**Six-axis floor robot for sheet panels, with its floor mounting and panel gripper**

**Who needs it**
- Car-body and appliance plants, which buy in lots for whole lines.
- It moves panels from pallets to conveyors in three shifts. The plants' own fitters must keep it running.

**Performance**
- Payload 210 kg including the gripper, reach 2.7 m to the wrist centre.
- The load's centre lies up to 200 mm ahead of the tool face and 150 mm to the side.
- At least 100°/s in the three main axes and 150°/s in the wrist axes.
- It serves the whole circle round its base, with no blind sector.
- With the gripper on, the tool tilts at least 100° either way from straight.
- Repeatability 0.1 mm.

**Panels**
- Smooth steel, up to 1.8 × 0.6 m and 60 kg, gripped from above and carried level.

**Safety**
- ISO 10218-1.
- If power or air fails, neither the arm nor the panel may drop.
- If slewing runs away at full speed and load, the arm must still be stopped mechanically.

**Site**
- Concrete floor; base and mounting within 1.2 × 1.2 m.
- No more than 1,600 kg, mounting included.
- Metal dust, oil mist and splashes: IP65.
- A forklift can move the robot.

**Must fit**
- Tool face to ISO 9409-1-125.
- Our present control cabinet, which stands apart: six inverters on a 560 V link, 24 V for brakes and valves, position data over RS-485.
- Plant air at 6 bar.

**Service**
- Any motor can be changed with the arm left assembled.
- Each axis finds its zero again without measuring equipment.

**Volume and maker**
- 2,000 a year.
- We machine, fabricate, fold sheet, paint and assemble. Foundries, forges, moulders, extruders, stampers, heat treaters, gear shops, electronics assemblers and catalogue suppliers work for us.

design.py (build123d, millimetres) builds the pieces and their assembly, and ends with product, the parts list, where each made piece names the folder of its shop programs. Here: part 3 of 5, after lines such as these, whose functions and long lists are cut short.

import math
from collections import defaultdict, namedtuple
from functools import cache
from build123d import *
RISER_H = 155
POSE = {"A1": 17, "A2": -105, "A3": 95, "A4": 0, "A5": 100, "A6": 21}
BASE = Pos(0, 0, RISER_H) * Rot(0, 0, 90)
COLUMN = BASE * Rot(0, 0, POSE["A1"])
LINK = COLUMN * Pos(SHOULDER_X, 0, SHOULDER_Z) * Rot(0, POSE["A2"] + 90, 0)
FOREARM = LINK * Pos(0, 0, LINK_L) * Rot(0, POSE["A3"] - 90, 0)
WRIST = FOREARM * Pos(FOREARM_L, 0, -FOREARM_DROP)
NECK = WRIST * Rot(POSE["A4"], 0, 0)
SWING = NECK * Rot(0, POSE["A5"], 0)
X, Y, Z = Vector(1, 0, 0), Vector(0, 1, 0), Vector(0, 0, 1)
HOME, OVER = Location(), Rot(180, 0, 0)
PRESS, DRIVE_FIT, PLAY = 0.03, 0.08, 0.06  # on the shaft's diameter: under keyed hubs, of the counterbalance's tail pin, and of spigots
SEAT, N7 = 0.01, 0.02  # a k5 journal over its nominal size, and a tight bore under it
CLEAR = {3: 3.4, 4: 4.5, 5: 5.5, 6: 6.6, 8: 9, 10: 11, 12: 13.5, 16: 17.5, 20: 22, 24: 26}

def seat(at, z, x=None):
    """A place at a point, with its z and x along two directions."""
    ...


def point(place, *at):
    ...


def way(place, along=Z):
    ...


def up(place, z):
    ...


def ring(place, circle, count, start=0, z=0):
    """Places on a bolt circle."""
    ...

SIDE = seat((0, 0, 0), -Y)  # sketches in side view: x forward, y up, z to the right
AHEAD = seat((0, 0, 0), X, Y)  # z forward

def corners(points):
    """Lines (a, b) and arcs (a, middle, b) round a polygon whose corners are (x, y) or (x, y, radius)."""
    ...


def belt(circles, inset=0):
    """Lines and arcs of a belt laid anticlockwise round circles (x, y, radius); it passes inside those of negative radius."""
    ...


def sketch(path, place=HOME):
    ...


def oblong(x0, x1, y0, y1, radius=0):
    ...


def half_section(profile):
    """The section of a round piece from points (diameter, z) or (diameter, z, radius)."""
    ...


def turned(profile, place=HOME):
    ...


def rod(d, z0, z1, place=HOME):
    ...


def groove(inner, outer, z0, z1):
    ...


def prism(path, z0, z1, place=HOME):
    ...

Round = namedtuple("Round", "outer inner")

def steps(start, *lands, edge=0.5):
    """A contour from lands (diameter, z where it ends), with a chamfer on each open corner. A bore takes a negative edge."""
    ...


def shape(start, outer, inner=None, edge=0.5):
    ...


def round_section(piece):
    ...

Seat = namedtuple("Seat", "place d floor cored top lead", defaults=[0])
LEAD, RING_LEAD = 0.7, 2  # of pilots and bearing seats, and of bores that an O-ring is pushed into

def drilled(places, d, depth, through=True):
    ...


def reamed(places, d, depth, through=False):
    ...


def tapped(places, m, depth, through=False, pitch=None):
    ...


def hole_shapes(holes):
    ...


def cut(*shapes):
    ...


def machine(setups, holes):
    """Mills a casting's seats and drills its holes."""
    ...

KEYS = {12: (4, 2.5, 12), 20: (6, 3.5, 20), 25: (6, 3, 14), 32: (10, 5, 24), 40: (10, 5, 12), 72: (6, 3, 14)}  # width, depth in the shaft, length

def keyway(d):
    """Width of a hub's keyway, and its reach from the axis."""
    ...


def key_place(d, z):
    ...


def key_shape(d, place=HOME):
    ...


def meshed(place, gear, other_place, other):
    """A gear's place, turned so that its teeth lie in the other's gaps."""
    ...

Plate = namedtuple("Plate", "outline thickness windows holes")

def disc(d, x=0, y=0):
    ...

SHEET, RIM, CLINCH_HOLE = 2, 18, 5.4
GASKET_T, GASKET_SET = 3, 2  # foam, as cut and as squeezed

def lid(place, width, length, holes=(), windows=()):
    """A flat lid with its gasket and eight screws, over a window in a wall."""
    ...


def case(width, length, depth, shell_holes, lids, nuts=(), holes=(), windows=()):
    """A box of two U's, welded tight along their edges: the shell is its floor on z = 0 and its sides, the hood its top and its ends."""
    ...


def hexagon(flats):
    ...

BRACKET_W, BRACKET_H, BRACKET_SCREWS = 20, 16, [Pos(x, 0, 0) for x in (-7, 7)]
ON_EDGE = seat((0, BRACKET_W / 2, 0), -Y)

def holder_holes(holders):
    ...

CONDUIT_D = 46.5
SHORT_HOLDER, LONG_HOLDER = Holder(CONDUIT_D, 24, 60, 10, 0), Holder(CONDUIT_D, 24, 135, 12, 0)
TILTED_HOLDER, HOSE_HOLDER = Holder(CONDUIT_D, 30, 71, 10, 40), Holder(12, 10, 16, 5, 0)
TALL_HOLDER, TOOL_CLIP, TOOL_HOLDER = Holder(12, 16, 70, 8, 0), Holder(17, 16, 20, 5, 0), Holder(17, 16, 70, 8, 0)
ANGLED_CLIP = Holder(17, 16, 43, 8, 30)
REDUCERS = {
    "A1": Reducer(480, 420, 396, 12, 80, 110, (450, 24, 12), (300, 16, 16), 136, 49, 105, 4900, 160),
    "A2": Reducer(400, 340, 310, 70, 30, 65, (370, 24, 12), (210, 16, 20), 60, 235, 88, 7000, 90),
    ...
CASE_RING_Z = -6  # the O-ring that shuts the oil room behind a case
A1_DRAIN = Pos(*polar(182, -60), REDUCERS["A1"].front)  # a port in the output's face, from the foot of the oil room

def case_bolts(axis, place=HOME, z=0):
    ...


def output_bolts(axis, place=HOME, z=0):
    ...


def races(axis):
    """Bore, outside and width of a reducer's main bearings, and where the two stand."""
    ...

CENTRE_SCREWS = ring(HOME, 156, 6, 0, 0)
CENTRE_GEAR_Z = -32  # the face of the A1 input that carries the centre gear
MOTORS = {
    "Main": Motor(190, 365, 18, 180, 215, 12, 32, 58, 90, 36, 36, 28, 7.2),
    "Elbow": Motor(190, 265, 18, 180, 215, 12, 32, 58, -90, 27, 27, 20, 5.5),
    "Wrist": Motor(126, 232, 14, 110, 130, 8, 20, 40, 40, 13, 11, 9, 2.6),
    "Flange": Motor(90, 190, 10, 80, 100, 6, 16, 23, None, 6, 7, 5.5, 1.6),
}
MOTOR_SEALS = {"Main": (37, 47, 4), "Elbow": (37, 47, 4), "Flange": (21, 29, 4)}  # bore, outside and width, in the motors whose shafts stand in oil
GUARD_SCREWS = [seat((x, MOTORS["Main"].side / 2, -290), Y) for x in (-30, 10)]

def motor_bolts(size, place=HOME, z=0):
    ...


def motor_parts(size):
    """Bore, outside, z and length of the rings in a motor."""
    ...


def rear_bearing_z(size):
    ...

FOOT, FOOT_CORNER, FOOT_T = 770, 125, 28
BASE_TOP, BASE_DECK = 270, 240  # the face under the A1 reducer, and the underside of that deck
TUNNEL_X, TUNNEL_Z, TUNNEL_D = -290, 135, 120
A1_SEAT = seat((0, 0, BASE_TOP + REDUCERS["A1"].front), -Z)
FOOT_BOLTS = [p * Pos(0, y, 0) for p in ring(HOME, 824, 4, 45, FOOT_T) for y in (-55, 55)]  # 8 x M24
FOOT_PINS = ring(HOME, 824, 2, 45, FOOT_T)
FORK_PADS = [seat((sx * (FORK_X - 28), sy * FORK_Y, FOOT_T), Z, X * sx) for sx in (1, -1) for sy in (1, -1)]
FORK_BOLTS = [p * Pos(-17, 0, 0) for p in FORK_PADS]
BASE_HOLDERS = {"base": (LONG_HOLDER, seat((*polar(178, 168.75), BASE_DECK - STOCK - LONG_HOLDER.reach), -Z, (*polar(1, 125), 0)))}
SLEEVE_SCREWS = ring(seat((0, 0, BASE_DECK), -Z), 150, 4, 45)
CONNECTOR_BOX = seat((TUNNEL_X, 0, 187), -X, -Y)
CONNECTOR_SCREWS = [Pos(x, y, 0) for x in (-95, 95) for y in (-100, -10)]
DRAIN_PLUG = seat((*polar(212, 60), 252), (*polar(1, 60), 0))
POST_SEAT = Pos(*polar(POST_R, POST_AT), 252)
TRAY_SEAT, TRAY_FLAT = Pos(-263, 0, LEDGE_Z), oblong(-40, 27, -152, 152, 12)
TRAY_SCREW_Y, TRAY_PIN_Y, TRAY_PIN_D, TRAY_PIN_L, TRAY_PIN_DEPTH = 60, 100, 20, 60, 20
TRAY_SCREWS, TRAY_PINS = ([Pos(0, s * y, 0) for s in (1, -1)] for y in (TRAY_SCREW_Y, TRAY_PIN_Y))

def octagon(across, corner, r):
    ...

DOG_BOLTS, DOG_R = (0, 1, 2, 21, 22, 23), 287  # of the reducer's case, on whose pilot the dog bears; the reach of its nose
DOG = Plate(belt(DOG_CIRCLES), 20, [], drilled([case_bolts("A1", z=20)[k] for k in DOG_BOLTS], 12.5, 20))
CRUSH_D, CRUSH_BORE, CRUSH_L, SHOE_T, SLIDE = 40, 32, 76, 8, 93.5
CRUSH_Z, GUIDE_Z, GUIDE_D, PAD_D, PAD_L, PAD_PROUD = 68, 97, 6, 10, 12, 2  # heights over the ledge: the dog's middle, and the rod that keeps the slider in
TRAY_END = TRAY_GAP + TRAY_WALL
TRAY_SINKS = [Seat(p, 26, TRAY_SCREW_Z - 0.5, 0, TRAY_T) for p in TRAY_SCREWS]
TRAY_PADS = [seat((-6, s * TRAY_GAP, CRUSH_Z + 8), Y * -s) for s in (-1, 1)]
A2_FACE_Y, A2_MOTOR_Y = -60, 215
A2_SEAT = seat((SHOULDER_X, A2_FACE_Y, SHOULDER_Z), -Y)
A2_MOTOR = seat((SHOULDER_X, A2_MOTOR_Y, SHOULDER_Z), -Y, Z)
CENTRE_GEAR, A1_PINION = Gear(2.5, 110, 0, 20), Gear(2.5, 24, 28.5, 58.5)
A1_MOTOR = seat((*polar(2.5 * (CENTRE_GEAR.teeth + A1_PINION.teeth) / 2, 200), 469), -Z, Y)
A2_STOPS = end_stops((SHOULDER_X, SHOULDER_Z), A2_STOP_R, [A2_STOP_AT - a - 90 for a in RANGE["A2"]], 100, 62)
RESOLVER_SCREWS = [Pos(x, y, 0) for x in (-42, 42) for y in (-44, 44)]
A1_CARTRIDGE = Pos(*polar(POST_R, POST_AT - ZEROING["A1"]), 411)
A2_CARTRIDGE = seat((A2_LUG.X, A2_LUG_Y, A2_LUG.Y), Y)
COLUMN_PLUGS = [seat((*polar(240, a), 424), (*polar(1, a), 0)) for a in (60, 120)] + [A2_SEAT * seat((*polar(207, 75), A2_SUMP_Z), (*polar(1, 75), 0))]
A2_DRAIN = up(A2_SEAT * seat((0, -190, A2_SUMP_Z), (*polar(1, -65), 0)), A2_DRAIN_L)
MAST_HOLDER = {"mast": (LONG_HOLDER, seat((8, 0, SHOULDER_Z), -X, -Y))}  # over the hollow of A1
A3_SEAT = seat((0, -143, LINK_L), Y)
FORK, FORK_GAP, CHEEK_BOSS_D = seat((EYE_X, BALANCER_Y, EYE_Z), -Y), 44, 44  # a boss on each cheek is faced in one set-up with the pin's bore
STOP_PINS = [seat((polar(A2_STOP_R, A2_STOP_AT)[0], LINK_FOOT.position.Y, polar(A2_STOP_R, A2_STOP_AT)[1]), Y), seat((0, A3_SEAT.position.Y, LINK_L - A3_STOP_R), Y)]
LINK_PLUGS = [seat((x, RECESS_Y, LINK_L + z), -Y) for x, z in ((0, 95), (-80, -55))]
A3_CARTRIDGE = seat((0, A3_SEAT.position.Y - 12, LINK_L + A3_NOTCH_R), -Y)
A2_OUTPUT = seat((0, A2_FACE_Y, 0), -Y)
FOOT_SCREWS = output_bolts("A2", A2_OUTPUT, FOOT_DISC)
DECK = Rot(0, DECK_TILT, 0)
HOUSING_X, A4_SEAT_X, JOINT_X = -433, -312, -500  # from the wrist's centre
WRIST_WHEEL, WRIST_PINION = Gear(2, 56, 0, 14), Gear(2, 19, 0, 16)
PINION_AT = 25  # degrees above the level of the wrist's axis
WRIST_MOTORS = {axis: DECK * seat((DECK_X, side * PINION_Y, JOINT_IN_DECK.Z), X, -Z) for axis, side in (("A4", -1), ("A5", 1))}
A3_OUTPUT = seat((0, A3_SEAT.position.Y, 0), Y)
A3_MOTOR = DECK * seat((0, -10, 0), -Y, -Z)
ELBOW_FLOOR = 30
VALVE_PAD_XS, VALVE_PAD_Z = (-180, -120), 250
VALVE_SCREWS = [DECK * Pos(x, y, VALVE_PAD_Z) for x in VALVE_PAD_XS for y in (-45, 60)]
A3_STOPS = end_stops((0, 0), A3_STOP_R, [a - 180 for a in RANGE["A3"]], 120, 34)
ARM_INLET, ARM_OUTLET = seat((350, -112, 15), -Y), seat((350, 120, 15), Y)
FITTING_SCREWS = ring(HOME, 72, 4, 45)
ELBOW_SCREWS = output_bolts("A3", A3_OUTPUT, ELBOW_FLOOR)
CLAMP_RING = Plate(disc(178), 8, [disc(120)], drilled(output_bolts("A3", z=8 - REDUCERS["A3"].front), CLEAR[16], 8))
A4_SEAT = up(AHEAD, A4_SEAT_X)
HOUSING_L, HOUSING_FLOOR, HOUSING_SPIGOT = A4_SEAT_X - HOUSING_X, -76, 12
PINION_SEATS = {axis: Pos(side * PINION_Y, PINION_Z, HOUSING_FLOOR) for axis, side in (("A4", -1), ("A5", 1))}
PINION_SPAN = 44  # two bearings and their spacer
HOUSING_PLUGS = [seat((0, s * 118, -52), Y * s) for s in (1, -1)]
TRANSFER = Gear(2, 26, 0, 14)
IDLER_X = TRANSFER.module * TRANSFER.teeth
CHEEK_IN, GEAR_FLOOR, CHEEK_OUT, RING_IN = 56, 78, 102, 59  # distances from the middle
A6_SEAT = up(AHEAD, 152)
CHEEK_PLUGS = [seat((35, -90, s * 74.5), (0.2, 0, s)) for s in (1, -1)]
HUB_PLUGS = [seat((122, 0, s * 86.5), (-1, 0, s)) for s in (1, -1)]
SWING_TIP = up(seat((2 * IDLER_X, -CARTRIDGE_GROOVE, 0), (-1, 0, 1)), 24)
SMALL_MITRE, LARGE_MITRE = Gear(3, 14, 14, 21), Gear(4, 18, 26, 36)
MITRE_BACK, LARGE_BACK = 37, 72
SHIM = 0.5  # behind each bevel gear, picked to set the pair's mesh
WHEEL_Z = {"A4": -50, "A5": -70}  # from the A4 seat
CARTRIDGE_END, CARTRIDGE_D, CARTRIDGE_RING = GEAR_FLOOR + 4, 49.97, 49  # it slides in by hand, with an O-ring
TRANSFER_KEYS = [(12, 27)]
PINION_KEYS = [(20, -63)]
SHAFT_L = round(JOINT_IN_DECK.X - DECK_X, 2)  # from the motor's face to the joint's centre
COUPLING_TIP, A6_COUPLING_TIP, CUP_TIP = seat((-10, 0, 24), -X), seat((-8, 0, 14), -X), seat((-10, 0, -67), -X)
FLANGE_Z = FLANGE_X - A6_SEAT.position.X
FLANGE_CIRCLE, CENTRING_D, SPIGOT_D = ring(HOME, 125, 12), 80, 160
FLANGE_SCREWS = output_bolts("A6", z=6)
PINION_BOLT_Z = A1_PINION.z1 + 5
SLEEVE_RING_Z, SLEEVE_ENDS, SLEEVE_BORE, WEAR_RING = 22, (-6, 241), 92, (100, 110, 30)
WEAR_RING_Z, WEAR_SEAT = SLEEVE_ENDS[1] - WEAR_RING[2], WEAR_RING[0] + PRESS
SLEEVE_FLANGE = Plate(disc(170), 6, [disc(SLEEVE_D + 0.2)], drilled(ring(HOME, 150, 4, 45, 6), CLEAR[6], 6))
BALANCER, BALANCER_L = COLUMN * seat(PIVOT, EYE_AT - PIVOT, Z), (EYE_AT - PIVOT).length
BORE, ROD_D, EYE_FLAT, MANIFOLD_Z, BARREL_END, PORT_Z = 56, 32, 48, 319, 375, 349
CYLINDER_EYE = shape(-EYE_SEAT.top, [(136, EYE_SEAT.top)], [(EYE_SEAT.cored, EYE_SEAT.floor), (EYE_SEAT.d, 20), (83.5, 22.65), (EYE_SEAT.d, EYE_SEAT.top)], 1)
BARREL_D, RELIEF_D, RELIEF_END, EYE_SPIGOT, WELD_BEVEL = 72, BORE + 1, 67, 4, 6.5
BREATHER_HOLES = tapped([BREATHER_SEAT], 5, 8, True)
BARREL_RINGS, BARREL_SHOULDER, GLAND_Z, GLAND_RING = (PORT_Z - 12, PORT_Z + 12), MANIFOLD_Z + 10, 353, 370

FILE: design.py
BARREL = Round([(BARREL_D - 2 * WELD_BEVEL, EYE_FLAT), (BARREL_D, EYE_FLAT + WELD_BEVEL),
                *steps(EYE_FLAT, (BARREL_D, BARREL_SHOULDER), *(land for z in BARREL_RINGS for land in ((68 - PLAY, z - 1.35), (64.8, z + 1.35))), (68 - PLAY, BARREL_END - 0.5))[2:]],
               [(RELIEF_D + 0.6, EYE_FLAT), (RELIEF_D, EYE_FLAT + 0.3), (RELIEF_D, RELIEF_END), (BORE, RELIEF_END + 1),
                (BORE, 342), (58.5, 345.5), (61, 345.5), (61, GLAND_Z),  # a ramp for the piston's seal, and a relief under the ports
                (60, GLAND_Z), (60, 364), (62, 365), (62, BARREL_END - 2.5), (63.2, BARREL_END - 0.5)])  # M60 x 1.5, and the bore for the gland's O-ring
BARREL_HOLES, BARREL_KEY = drilled([seat((s * 34, 0, PORT_Z), X * s) for s in (1, -1)], 7, 5), (BARREL_D, MANIFOLD_Z)  # oil ports, and the key that lines the manifold up with them
# Guide bands keep metal off metal; polyurethane U-cups in ISO 5597 grooves hold the pressure. Each is (bore, outside, z, width).
ROD_GUIDE, ROD_SEAL, WIPER = (ROD_D, 35, 356, 9.7), (ROD_D, 40, 377, 6.3), (ROD_D, 40, 401, 4)
PISTON_SEAL, PISTON_GUIDE = (46, BORE, -19, 8), (53, BORE, -8, 5.6)
GLAND = shape(GLAND_Z, [(60, 363), (57, 366.5), (62 - PLAY, GLAND_RING - 1.35), (58.8, GLAND_RING + 1.35), (62 - PLAY, BARREL_END), (80, 391), (44, 405)],
              [land for _, d, z, width in (ROD_GUIDE, ROD_SEAL, WIPER) for land in ((ROD_D + 0.3, z), (d, z + width))], 0.3)
GLAND_HOLES = drilled(ring(HOME, 64, 2, 0, 391), 6, 7, False)  # for a pin spanner
ROD_END, ROD_NECK, PISTON_L = -487, -72, 26
# The rod is drawn as ground. Hard-chromed and polished, its seal track is 32 f8 with Ra 0.2; the skin under it is hardened, short of the shoulders
ROD_CHROME, ROD_PLAY, ROD_SOFT = 0.025, 0.03, 8
ROD_GROUND_D = round(ROD_D - ROD_PLAY - 2 * ROD_CHROME, 2)
WIPER_LIP_D = ROD_D - 0.6  # as far in as it springs

PISTON_ROD = shape(ROD_END - PISTON_L + 1, [(20, ROD_END - 5), (16.4, ROD_END), (ROD_GROUND_D, ROD_NECK), (16.4, ROD_NECK + 5), (20, ROD_NECK + 32)], edge=1.5)  # M20 at both ends
PISTON = shape(-PISTON_L, [*(land for d, _, z, width in (PISTON_SEAL, PISTON_GUIDE) for land in ((BORE - 0.3, z), (d, z + width))), (BORE - 0.3, 0)], [(20, 0)], 0.3)
ROD_EYE, ROD_EYE_T = [(0, 0, 43), (-50.6, 40, -20), (ROD_NECK + 4, 16, 4), (ROD_NECK + 4, -16, 4), (-50.6, -40, -20)], 36
ROD_EYE_BORE = 62 - 2 * N7  # no shoulder holds this bearing
ROD_EYE_HOLES = tapped([seat((ROD_NECK, 0, 0), -X)], 20, 43, True)
EYE_PIN = shape(-115, [(35 + SEAT, 0), (44, 4)], edge=1)
EYE_PIN_HOLES = tapped([Pos(0, 0, 4)], 12, 20)  # for a puller
# The tail bearing alone places the rod eye. The gap to each cheek is gauged, and filled by a spacer and a shim of 0.5 to 1.5 before the pin goes in.
EYE_SHIM = 1
EYE_SPACER = shape(ROD_EYE_T / 2, *([(d, FORK_GAP / 2 - EYE_SHIM - 0.05)] for d in (43, 35.2)), 0.3)
MANIFOLD_T, ACCUMULATOR_X, MANIFOLD_X = BARREL_END - MANIFOLD_Z, 104, 138
MANIFOLD = [(x * s, y * s, r) for s in (1, -1) for x, y, r in ((52, -46, -20), (MANIFOLD_X - 8, -18, 8), (MANIFOLD_X - 8, 18, 8), (52, 46, -20), (0, 0, 48))]
MANIFOLD_PLUGS = [seat((s * MANIFOLD_X, 0, PORT_Z - MANIFOLD_Z), X * s) for s in (1, -1)]
ACCUMULATORS = [seat((s * ACCUMULATOR_X, 0, 0), -Z) for s in (1, -1)]
GAUGE_PORT = seat((76, -26, PORT_Z - MANIFOLD_Z), -Y)
MANIFOLD_HOLES = (drilled(MANIFOLD_PLUGS, 11, MANIFOLD_X - 32) + tapped(MANIFOLD_PLUGS, 16, 11, pitch=1.5) + tapped(ACCUMULATORS, 20, 15, pitch=1.5)
                  + drilled(ACCUMULATORS, 10, PORT_Z - MANIFOLD_Z) + tapped([GAUGE_PORT], 12, 17, pitch=1.5))
MANIFOLD_MOUTH = Seat(OVER, BARREL_D + 0.3, MANIFOLD_Z - BARREL_SHOULDER, 0, 0, LEAD)
MANIFOLD_BORE = Seat(OVER, 68, -MANIFOLD_T - 0.5, 0, MANIFOLD_MOUTH.floor, RING_LEAD / 2)
# The ports open into a ring groove with 30 degree flanks, so their edges never touch the O-ring that passes them.
PORT_GROOVE = Seat(Pos(0, 0, PORT_Z - MANIFOLD_Z), MANIFOLD_BORE.d + 2, -6, MANIFOLD_BORE.d, 6)
NOTCH_W, NOTCH_L, NOTCH_DEPTH = keyway(BARREL_D)[0], 12.4, 8  # for the barrel's key
BONDED_SEALS, BONDED_T = {20: 28, 12: 18}, 1.5  # thread and outside of the seals under the accumulators and the gauge
ROD_EYE_SEAT = Seat(OVER, ROD_EYE_BORE, -ROD_EYE_T / 2 - 0.5, 0, ROD_EYE_T / 2, LEAD)


def make_u_cup(bore, outside, _, width):
    """Its lips face -z, and are drawn as far out as they spring."""
    third = (outside - bore) / 3
    with BuildPart() as part:
        revolve(half_section([(bore, width), (bore, width / 2), (bore - 0.6, 1.2), (bore + third, 0.6), ((bore + outside) / 2, width / 2),
                              (outside - third, 0.6), (outside + 0.6, 1.2), (outside, width / 2), (outside, width)]), Axis.Z)
    return part.part


def make_guide_band(bore, outside, _, width):
    with BuildPart() as part:
        add(groove(bore, outside, 0.05, width - 0.05))
        cut(prism(oblong(0, outside, -0.75, 0.75), -1, width + 1))
    return part.part


def make_cylinder_eye():
    with BuildPart() as part:
        revolve(round_section(CYLINDER_EYE), Axis.Z)
        cut(prism(oblong(EYE_FLAT, 80, -60, 60), -40, 40))
        add(rod(RELIEF_D - 0.1, EYE_FLAT, EYE_FLAT + EYE_SPIGOT, AHEAD))
    return part.part


def make_cylinder_barrel():
    with BuildPart() as part:
        revolve(round_section(BARREL), Axis.Z)
        cut(key_shape(BARREL_D, key_place(*BARREL_KEY)), *hole_shapes(BARREL_HOLES + BREATHER_HOLES))
    return part.part


def make_rod_eye():
    with BuildPart() as part:
        extrude(sketch(belt(ROD_EYE)), ROD_EYE_T / 2, both=True)
        machine([[ROD_EYE_SEAT]], ROD_EYE_HOLES)
    return part.part


def make_manifold():
    with BuildPart() as part:
        extrude(sketch(belt(MANIFOLD)), MANIFOLD_T, dir=Z)
        machine([[MANIFOLD_MOUTH, MANIFOLD_BORE]], MANIFOLD_HOLES)
        d, flat, flank = PORT_GROOVE.d, PORT_GROOVE.top, 2 / math.tan(math.radians(30))
        cut(turned([(d - 4, -flat - flank), (d, -flat), (d, flat), (d - 4, flat + flank)], PORT_GROOVE.place))
        cut(prism(belt([((BARREL_D + s * (NOTCH_L - NOTCH_W)) / 2, 0, NOTCH_W / 2) for s in (-1, 1)]), -1, NOTCH_DEPTH))
    return part.part


def make_accumulator():
    with BuildPart() as part:
        revolve(half_section([(10, -16), (20, -16), (20, 0), (34, 0), (34, 34), (108, 40, 36), (128, 118, 150), (108, 196, 36), (30, 202), (30, 214, 2), (0, 214),
                              (0, 197), (100, 191, 32), (118, 118, 150), (100, 45, 32), (10, 39)]), Axis.Z)
        add(prism(hexagon(41), 0, 16).cut(rod(20, -1, 17)))
    return part.part


def make_charging_coupling():
    """ISO 9974 M16 x 1.5, with its soft seal under the hexagon."""
    with BuildPart() as part:
        revolve(round_section(shape(-10, [(16, 25)])), Axis.Z)
        add(prism(hexagon(22), 0, 8))
    return part.part


def make_bursting_plug():
    """On a like stud; the disc lies between the bore and the vent."""
    with BuildPart() as part:
        revolve(round_section(shape(-10, [(16, 18)])), Axis.Z)
        add(prism(hexagon(22), 0, 12))
        cut(rod(7, -11, 5), rod(7, 6, 19))
    return part.part


def make_pressure_gauge():
    with BuildPart() as part:
        revolve(round_section(shape(-14, [(12, 0), (18, 8), (63, 34)], [(3, 6), (0, 32), (56, 34)], 1)), Axis.Z)
        add(prism(hexagon(22), 0, 7).cut(rod(12, -1, 8)))
    return part.part


# The bellows opens with the rod's stroke, and breathes through a vent under its last fold. An ear clamp squeezes each cuff
FOLDS, FOLD_PITCH, FOLD_D, FOLD_ROOT, FOLD_WALL, FOLD_TIP = 17, 5, 72, 38, 1, 1.5
BELLOWS_Z, FOLDS_Z, BELLOWS_END = 393, 409, round(BALANCER_L + ROD_NECK) - 1
VENT_D, VENT_R = 5, 29
GLAND_CUFF, ROD_CUFF = (43, 48), (ROD_D - 0.8, 36)  # bore and outside
EAR_BAND_W, EAR_BAND_T, EAR_BITE, EAR_SIZE, EAR_MARGIN = 7, 0.6, 0.4, 4, 2


def make_bellows():
    """From its cuff on the gland to its cuff on the rod."""
    crests, end = [FOLDS_Z + FOLD_PITCH * (k + 0.5) for k in range(FOLDS)], FOLDS_Z + FOLD_PITCH * FOLDS
    outside = [p for z in crests for p in ((FOLD_ROOT + 2 * FOLD_TIP, z - FOLD_PITCH / 2), (FOLD_D, z - FOLD_WALL), (FOLD_D, z + FOLD_WALL))]
    within = [p for z in crests for p in ((FOLD_ROOT, z - FOLD_PITCH / 2 + FOLD_WALL), (FOLD_D - 2 * FOLD_TIP, z), (FOLD_ROOT, z + FOLD_PITCH / 2 - FOLD_WALL))]
    with BuildPart() as part:
        revolve(half_section([(GLAND_CUFF[1], BELLOWS_Z), (GLAND_CUFF[1], FOLDS_Z), *outside[1:], (ROD_CUFF[1], end), (ROD_CUFF[1], BELLOWS_END), (ROD_CUFF[0], BELLOWS_END),
                              (ROD_CUFF[0], end - FOLD_WALL), *within[-2:0:-1], (GLAND_CUFF[0], FOLDS_Z + FOLD_WALL), (GLAND_CUFF[0], BELLOWS_Z)]), Axis.Z)
        cut(rod(VENT_D, crests[-1], end, Pos(-VENT_R, 0, 0)))
    return part.part


def make_ear_clamp(cuff):
    """Closed on a cuff, with its ear on top."""
    d, loop = cuff[1] - EAR_BITE, EAR_SIZE - EAR_BAND_T
    with BuildPart() as part:
        add(rod(d + 2 * EAR_BAND_T, 0, EAR_BAND_W))
        add(prism(oblong(0, d / 2 + EAR_SIZE, -EAR_SIZE, EAR_SIZE, 1), 0, EAR_BAND_W))
        cut(rod(d, -1, EAR_BAND_W + 1), prism(oblong(d / 2 + 2 * EAR_BAND_T, d / 2 + loop, -loop, loop), -1, EAR_BAND_W + 1))
    return part.part


def make_circlip(bore, outside, thickness):
    """DIN 471 and 472."""
    with BuildPart() as part:
        add(rod(outside, 0, thickness))
        cut(rod(bore, -1, 4), prism(oblong(0, bore, -0.1 * bore, 0.1 * bore), -1, 4))
    return part.part


# ---------------------------------------------------------------- riser, fork frames, boxes
# Drum and webs are welded from both sides to a floor plate, which is grouted in flush with the floor; the top is faced and drilled after welding.
RISER_T, FLOOR_T, FLOOR_W, DRUM_D, DRUM_WALL = 28, 25, 1000, 610, 10
DRUM_H = RISER_H - RISER_T - FLOOR_T
RISER_EDGE = 1.5  # chamfer on the plasma-cut edges
RISER_TOP = Plate(belt(octagon(FOOT + 30, FOOT_CORNER + 10, 8)), RISER_T, [disc(420)],
                  tapped([up(p, RISER_T - FOOT_T) for p in FOOT_BOLTS], 24, RISER_T, True) + reamed([up(p, RISER_T - FOOT_T) for p in FOOT_PINS], 20, RISER_T, True))
ANCHORS = [p * Pos(0, y, 0) for p in ring(HOME, FLOOR_W - 100, 4) for y in (-180, 180, FLOOR_W / 2 - 50)]  # M20, within a spanner's reach; 13 kN each at 27 kNm
RISER_FLOOR = Plate(oblong(-FLOOR_W / 2, FLOOR_W / 2, -FLOOR_W / 2, FLOOR_W / 2, 10), FLOOR_T, [disc(DRUM_D - 70)], drilled([up(p, FLOOR_T) for p in ANCHORS], CLEAR[20], FLOOR_T))
RISER_WEB = Plate(oblong(0, 88, 0, DRUM_H), 15, [], [])
RISER_DRUM = shape(0, [(DRUM_D, DRUM_H)], [(DRUM_D - 2 * DRUM_WALL, DRUM_H)], 0.1)
FOOT_PIN = shape(0, [(20, 50)], edge=1)
FORK_PAD = Plate(oblong(-44, 44, -28, 28, 8), 15, [disc(CLEAR[20], -17)], [])
FORK_FRAME = Plate(corners([(-22, 0), (22, 0), (22, 62, 6), (90, 62, 8), (90, 195, 8), (-155, 195, 8), (-155, 62, 8), (-22, 62, 6)]), 15, [oblong(-128, 62, 92, 165, 6)], [])


def make_diamond_pin():
    """Its upper half bears only across x, so the pitch of the two pins may stray."""
    with BuildPart() as part:
        revolve(round_section(shape(0, [(20 + PRESS, 24), (20, 50)], edge=1)), Axis.Z)
        cut(*(prism(corners([(s * 8, 0), (s, 12), (s * 12, 12), (s * 12, -12), (s, -12)]), 25, 51) for s in (1, -1)))
    return part.part


PANEL_SOCKETS = {"motor": Pos(0, -50, SHEET), "data": Pos(-60, 5, SHEET), "valve": Pos(60, 5, SHEET), "air": Pos(0, 10, SHEET)}
ROUND_SOCKETS = {"data": 20, "valve": 16, "air": 20}
EARTH_STUD = Pos(95, -105, 0)
MOTOR_SOCKET_SCREWS = [Pos(x, y, 0) for x in (-65, 65) for y in (-16, 16)]  # heavy-duty size 24B, in a cut-out of 112 x 35
CONNECTOR_PANEL = lid(Pos(0, 0, 188), 300, 288,
                      [h for name, d in ROUND_SOCKETS.items() for h in drilled([PANEL_SOCKETS[name]], d + 0.4, SHEET)] + drilled([up(EARTH_STUD, SHEET)], CLEAR[8], SHEET)
                      + drilled([PANEL_SOCKETS["motor"] * p for p in MOTOR_SOCKET_SCREWS], CLINCH_HOLE, SHEET), [oblong(-56, 56, -67.5, -32.5, 2)])
CONNECTOR_LID = lid(seat((0, 144, 94), Y), 300, 184)
CONNECTOR_CASE = case(300, 288, 188, drilled([up(p, SHEET) for p in CONNECTOR_SCREWS], CLEAR[8], SHEET) + drilled([Pos(0, TUNNEL_Z - CONNECTOR_BOX.position.Z, SHEET)], TUNNEL_D + 6, SHEET),
                      [CONNECTOR_PANEL, CONNECTOR_LID])


def make_motor_socket():
    with BuildPart() as part:
        extrude(sketch(oblong(-70, 70, -21.5, 21.5, 4)), 4, dir=Z)
        add([prism(oblong(-60, 60, -21, 21, 4), 4, 28), prism(oblong(-55, 55, -17, 17, 2), -12, 0)])
        cut(prism(oblong(-56, 56, -17, 17, 2), 14, 29), *(rod(CLEAR[4], -1, 5, p) for p in MOTOR_SOCKET_SCREWS))
    return part.part


def panel_socket(d):
    return shape(-14, [(d, 0), (d + 7, 4), (d, 20)], [(0, 8), (d - 4, 20)])


BOARD_W, BOARD_L, BOARD_T, BOARD_Z = 128, 134, 1.6, 12
BOARD_SCREWS = [Pos(x, y, 0) for x in (-42, 42) for y in (-61, 61)]
BOARD_PLUGS = {name: 18 * (k - 3) for k, name in enumerate(("A6", "A5", "A4", "A3", "data", "A2", "A1"))}
BOARD_PLUG_Y, ENTRY_Z = 20, BOARD_Z + 5.8  # Micro-Fit sockets, whose pegs stand 4.32 ahead of pin 1
BOARD_PEGS = [Pos(x + side, BOARD_PLUG_Y + 4.32, BOARD_T) for name, x in BOARD_PLUGS.items() for side in ((0,) if name == "data" else (-2.35, 2.35))]
BOARD = Plate(oblong(-BOARD_W / 2, BOARD_W / 2, -BOARD_L / 2, BOARD_L / 2), BOARD_T, [], drilled([up(p, BOARD_T) for p in BOARD_SCREWS], 3.2, BOARD_T) + drilled(BOARD_PEGS, 3, BOARD_T))
# The leads pass a window with their plugs on; a split frame closes round them, seals them and earths their screens
ENTRY, ENTRY_T, ENTRY_SCREWS = seat((0, 88, ENTRY_Z), Y), 10, [Pos(x, 0, 0) for x in (-72, 72)]
RESOLVER_LID = lid(Pos(0, 0, 76), 168, 176)
RESOLVER_CASE = case(168, 176, 76, drilled([up(p, SHEET) for p in RESOLVER_SCREWS], CLEAR[6], SHEET) + drilled([up(p, SHEET) for p in BOARD_SCREWS], 4.2, SHEET),
                     [RESOLVER_LID], [ENTRY * p for p in ENTRY_SCREWS], windows=[(ENTRY, oblong(-63, 63, -7.5, 7.5, 3))])
GROMMET = shape(-6, [(12.3, 0), (16, 5)], [(6.2, 5)])


def make_entry_frame():
    with BuildPart() as part:
        extrude(sketch(oblong(-79, 79, -14, 14, 4)), ENTRY_T, dir=Z)
        cut(*(rod(6.2, -1, ENTRY_T + 1, Pos(x, 0, 0)) for x in BOARD_PLUGS.values()), *(rod(CLEAR[4], -1, ENTRY_T + 1, p) for p in ENTRY_SCREWS))
    return part.part


VALVE_BOX_H, VALVE_BOX_L = 194, 370
VALVE_BOX = DECK * seat((-228, 96, VALVE_PAD_Z + VALVE_BOX_H / 2), X, Z)
VALVE_GROMMET = Pos(-28, -80, SHEET)
VALVE = seat((-33, VALVE_BOX_L / 2, 60), Y)
VALVE_BOLTS = [Pos(-44, 22, 0), Pos(44, 0, 0)]
VALVE_LID = lid(Pos(0, 0, 138), VALVE_BOX_H, VALVE_BOX_L, drilled([VALVE_GROMMET], 12, SHEET))
VALVE_CASE = case(VALVE_BOX_H, VALVE_BOX_L, 138, drilled([VALVE_BOX.inverse() * up(p, SHEET) for p in VALVE_SCREWS], CLEAR[8], SHEET),
                  [VALVE_LID], [VALVE * p for p in VALVE_BOLTS], drilled([VALVE], 17, SHEET))
VALVE_SOCKET = seat((-15, -33, 58), -Y)  # for the lead to the ejector
FILTER_PORT = seat((10, -32, 28), -Y)
VALVE_INLET, FILTER_OUTLET = seat((-67, 0, 34), -X), FILTER_PORT * Pos(0, 0, 76)


def make_valve():
    """A valve with two coils on its base; the socket reaches into the box."""
    with BuildPart() as part:
        extrude(sketch(oblong(-55, 55, -32, 32, 3)), 8, dir=Z)
        add([prism(oblong(-34, 34, -32, 32, 3), 8, 48), rod(16, -12, 0), rod(18, -34, 0, VALVE_INLET)])
        add([*(prism(oblong(-30, 48, y - 9, y + 9, 2), 48, 68) for y in (-16, 16)), rod(10, -9, 0, VALVE_SOCKET)])
        cut(*(rod(CLEAR[4], -1, 9, p) for p in VALVE_BOLTS), *hole_shapes(tapped([FILTER_PORT], 16, 11, pitch=1.5)))
    return part.part


def make_air_filter():
    with BuildPart() as part:
        revolve(round_section(shape(-10, [(16, 0), (22, 62), (18, 76)])), Axis.Z)
        add(turned([(0, -80), (36, -80, 12), (38, -18), (46, -18), (46, 20), (34, 24), (32, 64, 4), (0, 64)], seat((0, 0, 38), X)))
    return part.part


GUARD = seat((0, MOTORS["Main"].side / 2, GUARD_SCREWS[0].position.Z), Y)
GUARD_T = 12
GUARD_HOLDER = {"plate": (TALL_HOLDER, Pos(-8, 36, GUARD_T + TALL_HOLDER.reach) * Rot(0, 0, -82))}
HOSE_PLATE = Plate(corners([(-190, -52, 48), (26, -52, 10), (26, 52, 10), (-190, 52, 48)]), GUARD_T, [],
                   drilled([up(GUARD.inverse() * p, GUARD_T) for p in GUARD_SCREWS], CLEAR[8], GUARD_T) + holder_holes(GUARD_HOLDER))
CONDUIT_FITTING = shape(-16, [(57.7, 0), (84, 5), (56, 22)], [(CONDUIT_D, 22)], 1)
FITTING_HOLES = drilled([up(p, 5) for p in FITTING_SCREWS], CLEAR[4], 5)
OUTLET_GROMMET = shape(-16, [(58.4, 0), (72, 5)], [(30, 5)], 1)

# ---------------------------------------------------------------- suction frame; z = 0 is the flange's face
RAIL_L, RAIL_W, RAIL_H, RAIL_Y, ADAPTER_T = 1760, 40, 60, 150, 15
TIE_L = 2 * RAIL_Y - RAIL_W
CUP_X, TIE_X = (-730, -500, -270, 270, 500, 730), (-860, -385, 385, 860)
RAIL_BORE, RAIL_BORES = 10.3, (-15, 15)
T_SLOT = [(0, -4), (4, -4), (4, -8), (9, -8), (11, -5), (11, 5), (9, 8), (4, 8), (4, 4), (0, 4)]
RAIL_SECTION = [(s * y, s * z) for s in (1, -1) for y, z in [(RAIL_W / 2 - 2, -RAIL_H / 2), (RAIL_W / 2, 2 - RAIL_H / 2), *((RAIL_W / 2 - deep, z) for deep, z in T_SLOT),
                                                           (RAIL_W / 2, RAIL_H / 2 - 2), (RAIL_W / 2 - 2, RAIL_H / 2)]]
ADAPTER_X = (-95, 95)
RAIL_HOLES = (drilled([Pos(x, 0, RAIL_H / 2) for x in CUP_X], 12.5, RAIL_H) + drilled([Pos(x, 0, RAIL_H / 2) for x in ADAPTER_X], CLEAR[10], RAIL_H)
              + drilled([seat((x, RAIL_W / 2, z), Y) for x in TIE_X for z in RAIL_BORES], 12.5, RAIL_W))
TIE_HOLES = tapped([seat((s * TIE_L / 2, 0, z), X * s) for s in (1, -1) for z in RAIL_BORES], 12, 24, True)
EJECTOR = Pos(105, -90, -ADAPTER_T) * OVER
EJECTOR_ELBOW = Pos(33, -11, 0)  # it stands through the adapter plate, outside the sweep of the A6 cartridge
EJECTOR_SCREWS = [Pos(x, 0, 0) for x in (-34, 0)]
TOOL_HOLDERS = {"tool": (ANGLED_CLIP, seat((245, -81, ANGLED_CLIP.reach), Z, -Y))}  # it takes the pull off the fitting, and lifts the loop over the cup stems
CLIP_SINK, CLIP_THREAD = holder_holes(TOOL_HOLDERS)
ADAPTER_Y = RAIL_Y + RAIL_W / 2
ADAPTER_EDGE = 0.5  # chamfer on both edges of the outline
ADAPTER = Plate(corners([(-120, -ADAPTER_Y, 10), (120, -ADAPTER_Y, 10), (120, -116, 10), (260, -116, 10), (260, -56, 10), (120, -56, 10), (120, ADAPTER_Y, 10), (-120, ADAPTER_Y, 10)]),
                ADAPTER_T, [disc(CENTRING_D), oblong(126, 160, -103, -67, 6)],
                drilled([up(p, ADAPTER_T) for p in FLANGE_CIRCLE[1::2]], CLEAR[10], ADAPTER_T) + reamed([up(FLANGE_CIRCLE[0], ADAPTER_T)], 10, ADAPTER_T, True)
                + tapped([Pos(x, s * RAIL_Y, ADAPTER_T) for x in ADAPTER_X for s in (1, -1)], 10, ADAPTER_T, True)
                + tapped([up(EJECTOR * p * OVER, 2 * ADAPTER_T) for p in EJECTOR_SCREWS], 5, ADAPTER_T, True)
                + [h._replace(place=up(h.place, ADAPTER_T)) for h in (CLIP_SINK, CLIP_THREAD._replace(depth=ADAPTER_T + 3, through=True))])
CENTRING_RING = shape(-ADAPTER_T + 1, [(CENTRING_D + 2 * PRESS, 0), (CENTRING_D - PLAY, 6)], [(68, 6)])
EJECTOR_PORTS = [seat((sx * 52, sy * 10, 14), X * sx) for sx in (1, -1) for sy in (1, -1)]
EJECTOR_INLET, EJECTOR_H = up(EJECTOR_ELBOW * seat((0, 0, -35), X), 18), 28
EJECTOR_SOCKET = Pos(0, 15, 0) * EJECTOR_INLET
TEE_Z = 18
BLANKING_PLUG = shape(-10, [(5.1, 0), (9, 10)])


def make_rail(length, holes):
    with BuildPart() as part:
        extrude(sketch(corners(RAIL_SECTION), AHEAD), length / 2, both=True)
        cut(*(rod(RAIL_BORE, -length, length, AHEAD * Pos(0, z, 0)) for z in RAIL_BORES))
        cut(*hole_shapes(holes))
    return part.part


def make_plunger():
    """A hollow cup stem with a tee for the hose."""
    with BuildPart() as part:
        revolve(round_section(shape(-128, [(10, -118), (12, 0), (20, 8), (14, TEE_Z + 7)])), Axis.Z)
        add(rod(12, -18, 18, seat((0, 0, TEE_Z), X)))
        cut(rod(4, -129, TEE_Z), rod(5, -19, 19, seat((0, 0, TEE_Z), X)))
    return part.part


def make_suction_cup():
    with BuildPart() as part:
        revolve(half_section([(10, 0), (22, 0), (22, -8), (46, -14), (34, -21), (60, -33), (60, -35), (56, -35), (28, -21), (38, -14), (10, -12)]), Axis.Z)
    return part.part


def make_ejector():
    with BuildPart() as part:
        extrude(sketch(oblong(-42, 42, -20, 20, 3)), EJECTOR_H, dir=Z)
        add([rod(12, -11, 0, p) for p in EJECTOR_PORTS] + [rod(17, -26, 0, EJECTOR_INLET), rod(14, EJECTOR_INLET.position.Z, 0, EJECTOR_ELBOW)])
        add([rod(10, -24, 0, EJECTOR_SOCKET), rod(8, EJECTOR_SOCKET.position.Z, 0, Pos(0, 15, 0) * EJECTOR_ELBOW)])
        cut(*(rod(CLEAR[5], -1, EJECTOR_H + 1, p) for p in EJECTOR_SCREWS))
    return part.part


# ---------------------------------------------------------------- copies, in the order of assembly
# Screws of the joints are 10.9, and those through the A1 reducer's case 12.9, to hold when the stop is hit. All screws and set screws, the piston and the rod eye are locked with anaerobic compound, which also
# seals the threads that open into oil or into a box. All gears run in oil, each room between two plugs; the gear cover has a liquid gasket.
PLACES, BODIES, JOINS, ORDER = defaultdict(list), defaultdict(list, base=[]), [], []
NAMED = {}  # copies that joints, drives and harnesses refer to
FLANGE = SWING * A6_SEAT * Rot(0, 0, POSE["A6"])
TOOL = up(FLANGE, FLANGE_Z) * OVER


def copy_of(piece, owner, place):
    PLACES[piece].append(place)
    BODIES[owner].append(f"{piece}-{len(PLACES[piece])}")
    return BODIES[owner][-1]


def place_of(copy):
    piece, _, number = copy.rpartition("-")
    return PLACES[piece][int(number) - 1]


def step(bench, copies, come, travel):
    if not bench:
        bench.append({"put": copies})
    elif isinstance(come, list):
        bench.append({"put": copies, "path": [list(move) for move in come]})
    else:
        bench.append({"put": copies, "from": list(come * math.copysign(1, travel)), "travel": abs(travel)})


def put(bench, piece, owner, places, travel=60, come=None, aside=None, **joins):
    """Fits copies that come along their own z (from below, if travel is negative), after a move aside(place) if they have one.
    Each is joined as press=copy, weld=copy and so on."""
    places = places if isinstance(places, list) else [places]
    copies = [copy_of(piece, owner, p) for p in places]
    alike = defaultdict(list)
    for copy, place in zip(copies, places):
        alike[copy if aside else tuple(round(v, 4) for v in way(place)) if come is None else 0].append(copy)
    for batch in alike.values():
        place = place_of(batch[0])
        step(bench, batch, [way(place) * travel, aside(place)] if aside else way(place) if come is None else come, travel)
    for how, others in joins.items():
        JOINS.extend([copy, other, how] for copy in copies for other in ([others] if isinstance(others, str) else others))
    return copies[0]


def fit(bench, name, group, come, travel=0):
    ORDER.append({"group": name, "steps": group})
    step(bench, ["@" + name], come, travel)


def screws(bench, owner, m, length, places, aside=None):
    put(bench, f"Screw M{m}x{length}", owner, places, length + (24 if aside else 2), aside=aside)


def set_screw(bench, owner, m, length, tip):
    put(bench, f"Set screw M{m}x{length}", owner, up(tip, length), length + 8)


def clinch(bench, owner, sheet, mouths):
    """Presses a nut in behind each hole."""
    put(bench, "Clinch nut", owner, [up(p, -SHEET) * OVER for p in mouths], 24, aside=lambda p: way(place_of(sheet), Y) * 320, press=sheet)


def welded_box(name, owner, place, box):
    group = []
    hood = put(group, f"{name} hood", owner, place * box.hood_place)
    clinch(group, owner, hood, [place * p for p in box.nuts])
    put(group, name, owner, place, -box.hood_place.position.Z - 10, weld=hood)
    return group


def close_lid(name, owner, frame, cover, group=None):
    """Lays a gasket on a box, and screws on its lid or the group that is built on it."""
    place = frame * cover.place
    put(ORDER, f"{name} gasket", owner, place, 30)
    if group:
        fit(ORDER, name.lower(), group, way(place), 50)
    else:
        put(ORDER, name, owner, up(place, GASKET_SET), 30)
    screws(ORDER, owner, 4, 10, [frame * up(p, GASKET_SET + SHEET) for p in cover.screws])


def zeroing_arm(axis, owner, place, cartridge_place):
    put(ORDER, f"{axis} zeroing bracket", owner, place * ON_EDGE, 40, way(place))
    screws(ORDER, owner, 5, 25, [up(place * p, BRACKET_H) for p in BRACKET_SCREWS])
    put(ORDER, "Zeroing cartridge", owner, place * cartridge_place, 30)


def shim(bench, owner, place, bore):
    """The shim behind a bevel gear."""
    put(bench, f"Shim {bore}", owner, up(place, (MITRE_BACK if bore == 12 else LARGE_BACK) - SHIM), -40)


def outward_of(axis, distance):
    """A move straight away from a place's z axis."""
    return lambda place: way(axis, tuple(point(axis.inverse() * place))[:2]) * distance


def bearing(bench, size, place, outer_body, inner_body, travel):
    rings = [copy_of(f"Bearing {size} outer", outer_body, place), copy_of(f"Bearing {size} inner", inner_body, place)]
    step(bench, rings, way(place), travel)
    return rings


def pressed(*pairs):
    JOINS.extend([a, b, "press"] for a, b in pairs)


def key(bench, owner, place, d, z):
    put(bench, "Key {0}x{0}x{2}".format(*KEYS[d]), owner, place * key_place(d, z), 5)


def reducer(axis, place, case_body, output_body, input_place=None, output_place=None):
    """Starts a group with a reducer, the O-ring round its case and the one in its output face."""
    r, group = REDUCERS[axis], []
    step(group, [copy_of(f"{axis} reducer case", case_body, place), copy_of(f"{axis} reducer output", output_body, output_place or place),
                 copy_of(f"{axis} reducer input", f"{axis} input", input_place or place), copy_of(f"{axis} reducer seal", case_body, up(place, r.front - 13)),
                 *(copy_of(f"{axis} main bearing", case_body, up(place, z)) for z in races(axis)[3])], Z, 0)
    put(group, f"O-ring {r.body_d - 3.2:g}x2", case_body, up(place, CASE_RING_Z), -r.back - 10)
    put(group, f"O-ring {r.face_ring}x3", output_body, up(place, r.front - 0.9), 90)
    return group


def motor(axis, size, place, owner, rotor_body, rotor_place=None):
    """Starts a group with a motor."""
    rings, group = motor_parts(size), []
    step(group, [copy_of(f"{size} motor housing", owner, place), copy_of(f"{size} motor rotor", rotor_body, rotor_place or place),
                 *(copy_of(f"{size} motor {kind}", owner, up(place, rings[kind][2])) for kind in ("stator", "brake", "resolver", "bearing")),
                 copy_of(f"{size} motor bearing", owner, up(place, rear_bearing_z(size)))], Z, 0)
    if size in MOTOR_SEALS:
        group[0]["put"].append(copy_of(f"{size} motor seal", owner, up(place, -MOTOR_SEALS[size][2])))
    NAMED[axis] = dict(zip(("housing", "rotor", "stator"), group[0]["put"]), size=size)
    put(group, f"O-ring {MOTORS[size].spigot - 2.4:g}x1.5", owner, up(place, 1.05), 70)
    return group


def fit_motor(bench, axis, group, owner, travel):
    size, place = NAMED[axis]["size"], place_of(NAMED[axis]["housing"])
    m = MOTORS[size]
    fit(bench, f"{axis} motor", group, way(place), -travel)
    screws(bench, owner, m.m, {12: 35, 8: 35, 6: 20}[m.m], motor_bolts(size, place * OVER, m.flange))


HOLDER_NAMES = {SHORT_HOLDER: "Conduit holder", LONG_HOLDER: "Long conduit holder", TILTED_HOLDER: "Swivel conduit holder", HOSE_HOLDER: "Hose clip", TALL_HOLDER: "Hose holder",
                TOOL_CLIP: "Tool lead clip", ANGLED_CLIP: "Tool lead riser", TOOL_HOLDER: "Tool lead holder"}
HOLDS = {}


def hold(name, copy, place):
    HOLDS[name] = {"by": copy, "at": list(place.position), "along": list(way(place))}


def holders(bench, owner, frame, table, travel=0, aside=None):
    for name, (kind, place) in table.items():
        copy = put(bench, HOLDER_NAMES[kind], owner, frame * place, travel or 1.2 * kind.m + 4, aside=aside)
        hold(name, copy, frame * place * Rot(kind.tilt - 90, 0, 0))


def build_riser():
    deck = up(BASE, FLOOR_T - RISER_H)
    floor = put(ORDER, "Riser floor", "base", up(BASE, -RISER_H))
    drum = put(ORDER, "Riser drum", "base", deck, weld=floor)
    put(ORDER, "Riser web", "base", [p * seat((0, RISER_WEB.thickness / 2, 0), -Y) for p in ring(deck, DRUM_D, 12, 15)], 130, Z, weld=[drum, floor])
    top = put(ORDER, "Riser top", "base", up(BASE, -RISER_T), 60, weld=[drum, *ORDER[-1]["put"]])
    for pin, p in zip(("Dowel 20x50", "Diamond pin"), FOOT_PINS):
        put(ORDER, pin, "base", BASE * up(p, -FOOT_T - 25), 40, press=top)

def build_base():
    """The base with the stop and the notch of A1."""
    bench, place = [], BASE * TRAY_SEAT
    base = put(bench, "Base", "base", BASE)
    put(bench, "Oil plug", "base", BASE * up(DRAIN_PLUG, -1), 20)
    slider, group, middle = [], [], place * seat((0, 0, CRUSH_Z), -Y)
    tube = put(slider, "Crush tube", "slider", middle)
    put(slider, "Stop slider", "slider", [up(middle * Rot(0, a, 0), -CRUSH_L / 2 - SHOE_T) for a in (0, 180)], -20, glue=tube)
    tray = put(group, "Stop tray", "base", place)
    put(group, "Tray buffer", "base", [place * p for p in TRAY_PADS], 20, glue=tray)
    fit(bench, "stop tray", group, Z, 80)
    screws(bench, "base", 16, 50, [place * up(s.place, s.floor) for s in TRAY_SINKS])
    put(bench, "Tray dowel", "base", [place * up(p, -TRAY_PIN_DEPTH) for p in TRAY_PINS], 80, press=[base, tray])
    fit(bench, "stop slider", slider, Z, 70)
    put(bench, "Slider rod", "base", place * seat((0, 0, GUIDE_Z), -Y), 2 * TRAY_END + 5, glue=tray)
    put(bench, "Notch post", "base", BASE * POST_SEAT, 30, press=base)
    return bench


def build_turret():
    """The column is built upside down, with the A1 reducer and the base, and lowered onto the riser."""
    bench, place = [], COLUMN * A1_SEAT
    column = put(bench, "Column", "column", COLUMN)
    put(bench, "Sleeve seal", "column", up(place, -82), 100, press=column)
    group = reducer("A1", place, "column", "base", output_place=BASE * A1_SEAT)
    wheel = up(place, CENTRE_GEAR_Z) * OVER
    put(group, "Centre gear", "A1 input", wheel, 30)
    screws(group, "A1 input", 8, 35, [up(wheel * p, CENTRE_GEAR.z1) for p in CENTRE_SCREWS])
    put(group, "O-ring 14x2", "base", BASE * A1_SEAT * up(A1_DRAIN, -0.6), 20)
    fit(bench, "A1 reducer", group, -Z, 120)
    bolts = case_bolts("A1", place, REDUCERS["A1"].flange)
    put(bench, "Stop dog", "column", up(place, REDUCERS["A1"].flange), 40)
    screws(bench, "column", 12, 120, [up(bolts[k], DOG.thickness) for k in DOG_BOLTS])
    screws(bench, "column", 12, 100, [p for k, p in enumerate(bolts) if k not in DOG_BOLTS])
    fit(bench, "base", build_base(), -Z, 120)
    screws(bench, "base", 16, 55, output_bolts("A1", BASE * A1_SEAT, BASE_TOP - BASE_DECK))
    group = []
    flange = put(group, "Sleeve flange", "base", up(BASE, BASE_DECK - SLEEVE_FLANGE.thickness))
    sleeve = put(group, "Cable sleeve", "base", place_of(flange), 20, weld=flange)
    put(group, "O-ring 108.8x2", "base", up(place_of(flange), SLEEVE_RING_Z), 230)
    put(group, "Wear ring", "base", up(place_of(flange), WEAR_RING_Z), 40, press=sleeve)
    put(group, "Sleeve bush", "base", up(place_of(flange), SLEEVE_ENDS[0]) * OVER, 20, press=sleeve)
    fit(bench, "cable sleeve", group, -Z, 480)
    put(bench, "Washer M6", "base", [BASE * up(p, SLEEVE_FLANGE.thickness) for p in SLEEVE_SCREWS], 20)
    screws(bench, "base", 6, 16, [BASE * up(p, SLEEVE_FLANGE.thickness + 1.6) for p in SLEEVE_SCREWS])
    holders(bench, "base", BASE, BASE_HOLDERS)
    put(ORDER, "Glide plate", "base", BASE, 60, rests="Riser top-1")
    fit(ORDER, "turret", bench, Z, 100)
    put(ORDER, "Sleeve bush", "base", up(place_of(flange), SLEEVE_ENDS[1]), 400, press=sleeve)
    put(ORDER, "Washer M24", "base", [BASE * p for p in FOOT_BOLTS], 20, aside=outward_of(BASE, 300))
    put(ORDER, "Bolt M24x70", "base", [BASE * up(p, 4) for p in FOOT_BOLTS], 75, aside=outward_of(BASE, 300))
    for k, (p, bolt) in enumerate(zip(FORK_PADS, FORK_BOLTS)):
        group, outward = [], Y * math.copysign(1, p.position.Y)
        foot = put(group, "Fork pad", "base", BASE * p)
        put(group, "Fork frame", "base", BASE * up(seat(point(p, 28, 0, FORK_PAD.thickness), outward.cross(Z), outward), -FORK_FRAME.thickness / 2), 20, Z, weld=foot)
        fit(ORDER, f"fork pocket {k + 1}", group, [Z * 5, way(BASE, outward) * 260])
        put(ORDER, "Bolt M20x40", "base", BASE * up(bolt, FORK_PAD.thickness), 45)
    holders(ORDER, "column", COLUMN, MAST_HOLDER, 80, lambda p: Z * 320)
    rotor = meshed(COLUMN * A1_MOTOR * OVER, A1_PINION, wheel, CENTRE_GEAR) * OVER
    group = motor("A1", "Main", COLUMN * A1_MOTOR, "column", "A1 rotor", rotor)
    put(group, "A1 pinion", "A1 rotor", rotor, 70)
    put(group, "Pinion washer", "A1 rotor", rotor, 20)
    put(group, "Bolt M12x30", "A1 rotor", up(rotor, PINION_BOLT_Z), 35)
    fit_motor(ORDER, "A1", group, "column", 420)  # with thread sealant, as two of the holes open into the gear room's roof


def build_shoulder():
    place = COLUMN * A2_SEAT
    fit(ORDER, "A2 reducer", reducer("A2", place, "column", "link", output_place=LINK * A2_OUTPUT), way(place), 420)
    screws(ORDER, "column", 12, 50, case_bolts("A2", place, REDUCERS["A2"].flange))
    fit_motor(ORDER, "A2", motor("A2", "Main", COLUMN * A2_MOTOR, "column", "A2 input", up(place, A2_FACE_Y - A2_MOTOR_Y)), "column", 100)
    put(ORDER, "Oil plug", "column", [COLUMN * up(p, -1) for p in (*COLUMN_PLUGS, A2_DRAIN)], 20)
    put(ORDER, "A1 zeroing cartridge", "column", COLUMN * A1_CARTRIDGE, 60)
    put(ORDER, "A2 zeroing cartridge", "column", COLUMN * A2_CARTRIDGE, 130)
    put(ORDER, "Stop buffer", "column", [COLUMN * s.buffer for s in A2_STOPS], 14, aside=lambda p: way(place) * 80)


def build_arm():
    group, place = [], COLUMN * A2_SEAT
    link = put(group, "Link arm", "link", LINK)
    put(group, "Stop pin", "link", [LINK * p for p in STOP_PINS], 95, press=link)
    fit(ORDER, "link arm", group, [way(place) * 3.5, way(LINK, (1, 0, -0.25)) * 120, way(place) * 250])
    screws(ORDER, "link", 20, 70, [LINK * p for p in FOOT_SCREWS])
    place, rotor = LINK * A3_SEAT, FOREARM * A3_MOTOR
    fit(ORDER, "A3 reducer", reducer("A3", place, "link", "forearm", seat(place.position, way(place), way(rotor, X)), FOREARM * A3_OUTPUT), way(place), 120)
    screws(ORDER, "link", 10, 45, case_bolts("A3", place, REDUCERS["A3"].flange))
    put(ORDER, "Oil plug", "link", [LINK * p for p in LINK_PLUGS], 20)
    put(ORDER, "Zeroing cartridge", "link", LINK * A3_CARTRIDGE, 20)
    group = []
    forearm = put(group, "Forearm", "forearm", FOREARM)
    hold("inlet", put(group, "Conduit fitting", "forearm", FOREARM * ARM_INLET, 30), FOREARM * up(ARM_INLET, 3))
    screws(group, "forearm", 4, 12, [FOREARM * ARM_INLET * h.place for h in FITTING_HOLES])
    hold("outlet", put(group, "Outlet grommet", "forearm", FOREARM * ARM_OUTLET, 30, press=forearm), FOREARM * up(ARM_OUTLET, -5))
    put(group, "Stop buffer", "forearm", [FOREARM * s.buffer for s in A3_STOPS], 14, aside=lambda p: way(FOREARM, -Y) * 80)
    fit(ORDER, "forearm", group, way(place), 200)
    put(ORDER, "Clamp ring", "forearm", FOREARM * up(A3_OUTPUT, REDUCERS["A3"].front + ELBOW_FLOOR), 200)
    screws(ORDER, "forearm", 16, 65, [FOREARM * up(p, CLAMP_RING.thickness) for p in ELBOW_SCREWS])
    fit_motor(ORDER, "A3", motor("A3", "Elbow", rotor, "forearm", "A3 input"), "forearm", 220)


# The A5 wheel slides through the teeth of the A4 pinion on its way in, so this stands in step with it.
PINION_TURNS = {"A4": Rot(0, 0, (180 - 2 * PINION_AT) * (WRIST_WHEEL.teeth + WRIST_PINION.teeth) % 360 / WRIST_PINION.teeth), "A5": HOME}
PINION_PLACES = {axis: WRIST * A4_SEAT * p * Rot(0, 0, 90) * PINION_TURNS[axis] for axis, p in PINION_SEATS.items()}
SHAFT_PLACES = {axis: FOREARM * p * PINION_TURNS[axis] for axis, p in WRIST_MOTORS.items()}
WHEEL_PLACES = {axis: meshed(WRIST * A4_SEAT, WRIST_WHEEL, p, WRIST_PINION) for axis, p in PINION_PLACES.items()}
TUBE_PLACE, CORE_PLACE = up(WHEEL_PLACES["A5"], -A4_SEAT_X), NECK * AHEAD
A5_BEVEL = meshed(NECK * seat((0, 0, 0), Y), LARGE_MITRE, TUBE_PLACE * OVER, LARGE_MITRE)
CROSS_PLACE = meshed(NECK * SIDE, SMALL_MITRE, CORE_PLACE * OVER, SMALL_MITRE)
IDLER_PLACE = meshed(SWING * SIDE * Pos(IDLER_X, 0, 0), TRANSFER, CROSS_PLACE, TRANSFER)
LAST_PLACE = meshed(SWING * SIDE * Pos(2 * IDLER_X, 0, 0), TRANSFER, IDLER_PLACE, TRANSFER)
A6_BEVEL = meshed(SWING * up(AHEAD, 2 * IDLER_X), SMALL_MITRE, LAST_PLACE, SMALL_MITRE)


def cartridge(place, owner, shaft_body, bevel_body):
    """A transfer shaft in its two bearings, with its bevel gear. The shaft stands on its spur gear under the press and takes the bearings by their
    inner rings. The set is pressed into the sleeve by a split collar behind the gear, which bears on the outer ring and holds the circlip closed."""
    group, inner, sealed = [], [], []
    sleeve = put(group, "Bearing cartridge", owner, place)
    put(group, "O-ring 46.8x2", owner, up(place, CARTRIDGE_RING), -30)
    shaft = put(inner, "Transfer shaft", shaft_body, place)
    put(inner, "Circlip 32", owner, up(place, 79.05), -80, snap=sleeve)
    second = bearing(inner, "6002", up(place, 70), owner, shaft_body, -80)
    spacer = put(sealed, "Cartridge spacer", owner, up(place, MITRE_BACK + 9), glue=sleeve)
    put(sealed, "Cartridge seal", owner, up(place, 60), 20, press=spacer)
    fit(inner, f"{shaft_body} seal", sealed, way(place), -70)
    first = bearing(inner, "6002", up(place, MITRE_BACK), owner, shaft_body, -50)
    fit(group, f"{shaft_body} set", inner, way(place), 90)
    shim(group, shaft_body, place, 12)
    key(group, shaft_body, place, *TRANSFER_KEYS[0])
    bevel = put(group, "Small bevel gear", bevel_body, place, -40)
    pressed((first[0], sleeve), (second[0], sleeve), (first[1], shaft), (second[1], shaft), *[(bevel, shaft)] * (bevel_body == shaft_body))
    return group, sleeve


def build_swing():
    bench = []
    swing = put(bench, "Swing body", "swing", SWING)
    place = SWING * A6_SEAT
    group = reducer("A6", place, "swing", "flange", up(A6_BEVEL, A6_SEAT.position.X - 2 * IDLER_X), FLANGE)
    shim(group, "A6 input", A6_BEVEL, 12)
    put(group, "Small bevel gear", "A6 input", A6_BEVEL, -40, press="A6 reducer input-1")
    fit(bench, "A6 reducer", group, way(place), 70)
    screws(bench, "swing", 8, 35, case_bolts("A6", place, REDUCERS["A6"].flange))
    put(bench, "Tool flange", "flange", FLANGE, 30)
    screws(bench, "flange", 10, 25, [FLANGE * p for p in FLANGE_SCREWS])
    group, sleeve = cartridge(LAST_PLACE, "swing", "last shaft", "last shaft")
    fit(bench, "last cartridge", group, way(LAST_PLACE), 110)
    set_screw(bench, "swing", 5, 6, SWING * SWING_TIP)
    put(bench, "Small oil plug", "swing", [SWING * up(p, -0.5) for p in CHEEK_PLUGS + HUB_PLUGS], 20)
    put(bench, "Swing seal", "swing", SWING * up(SIDE, CHEEK_IN + 1), 60, press=swing)
    NAMED["support"] = bearing(bench, "6910", SWING * up(SIDE, GEAR_FLOOR - 12), "swing", "neck", 60)
    pressed((NAMED["support"][0], swing))
    return bench


def pinion_set(axis, housing):
    """The pinion stands on its head under the press, and takes both bearings by their inner rings.
    The set is then pressed into the housing by a split collar on the front bearing's outer ring."""
    group, sealed, place, owner = [], [], PINION_PLACES[axis], f"{axis} pinion"
    pinion = put(group, owner, owner, place)
    front = bearing(group, "6004", up(place, -12), "forearm", owner, -90)
    spacer = put(sealed, "Pinion spacer", "forearm", up(place, 12 - PINION_SPAN), glue=housing)
    put(sealed, "Pinion seal", "forearm", up(place, -21), 20, press=spacer)
    fit(group, f"{axis} pinion seal", sealed, way(place), -80)
    rear = bearing(group, "6004", up(place, -PINION_SPAN), "forearm", owner, -60)
    pressed((front[0], housing), (rear[0], housing), (front[1], pinion), (rear[1], pinion))
    return group


def build_gear_housing():
    bench, place = [], WRIST * A4_SEAT
    housing = put(bench, "Wrist housing", "forearm", place)
    rings = bearing(bench, "6807", up(place, HOUSING_FLOOR - 8), "forearm", "A5 wheel", 100)
    pressed((rings[0], housing))
    for axis, p in PINION_PLACES.items():
        fit(bench, f"{axis} pinion set", pinion_set(axis, housing), way(p), 170)
    put(bench, "A5 wheel", "A5 wheel", up(WHEEL_PLACES["A5"], WHEEL_Z["A5"]), 100, press=rings[1])
    for axis, p in PINION_PLACES.items():
        owner = f"{axis} pinion"
        key(bench, owner, p, *PINION_KEYS[0])
        ball = copy_of("Joint ball", f"{axis} rotor", up(SHAFT_PLACES[axis], SHAFT_L))
        step(bench, [copy_of("Joint cup", owner, p), copy_of("Joint boot", owner, p), ball], way(p), -50)
        set_screw(bench, owner, 5, 6, p * CUP_TIP)
    put(bench, "Oil plug", "forearm", [place * up(p, -1) for p in HOUSING_PLUGS], 20)
    return bench
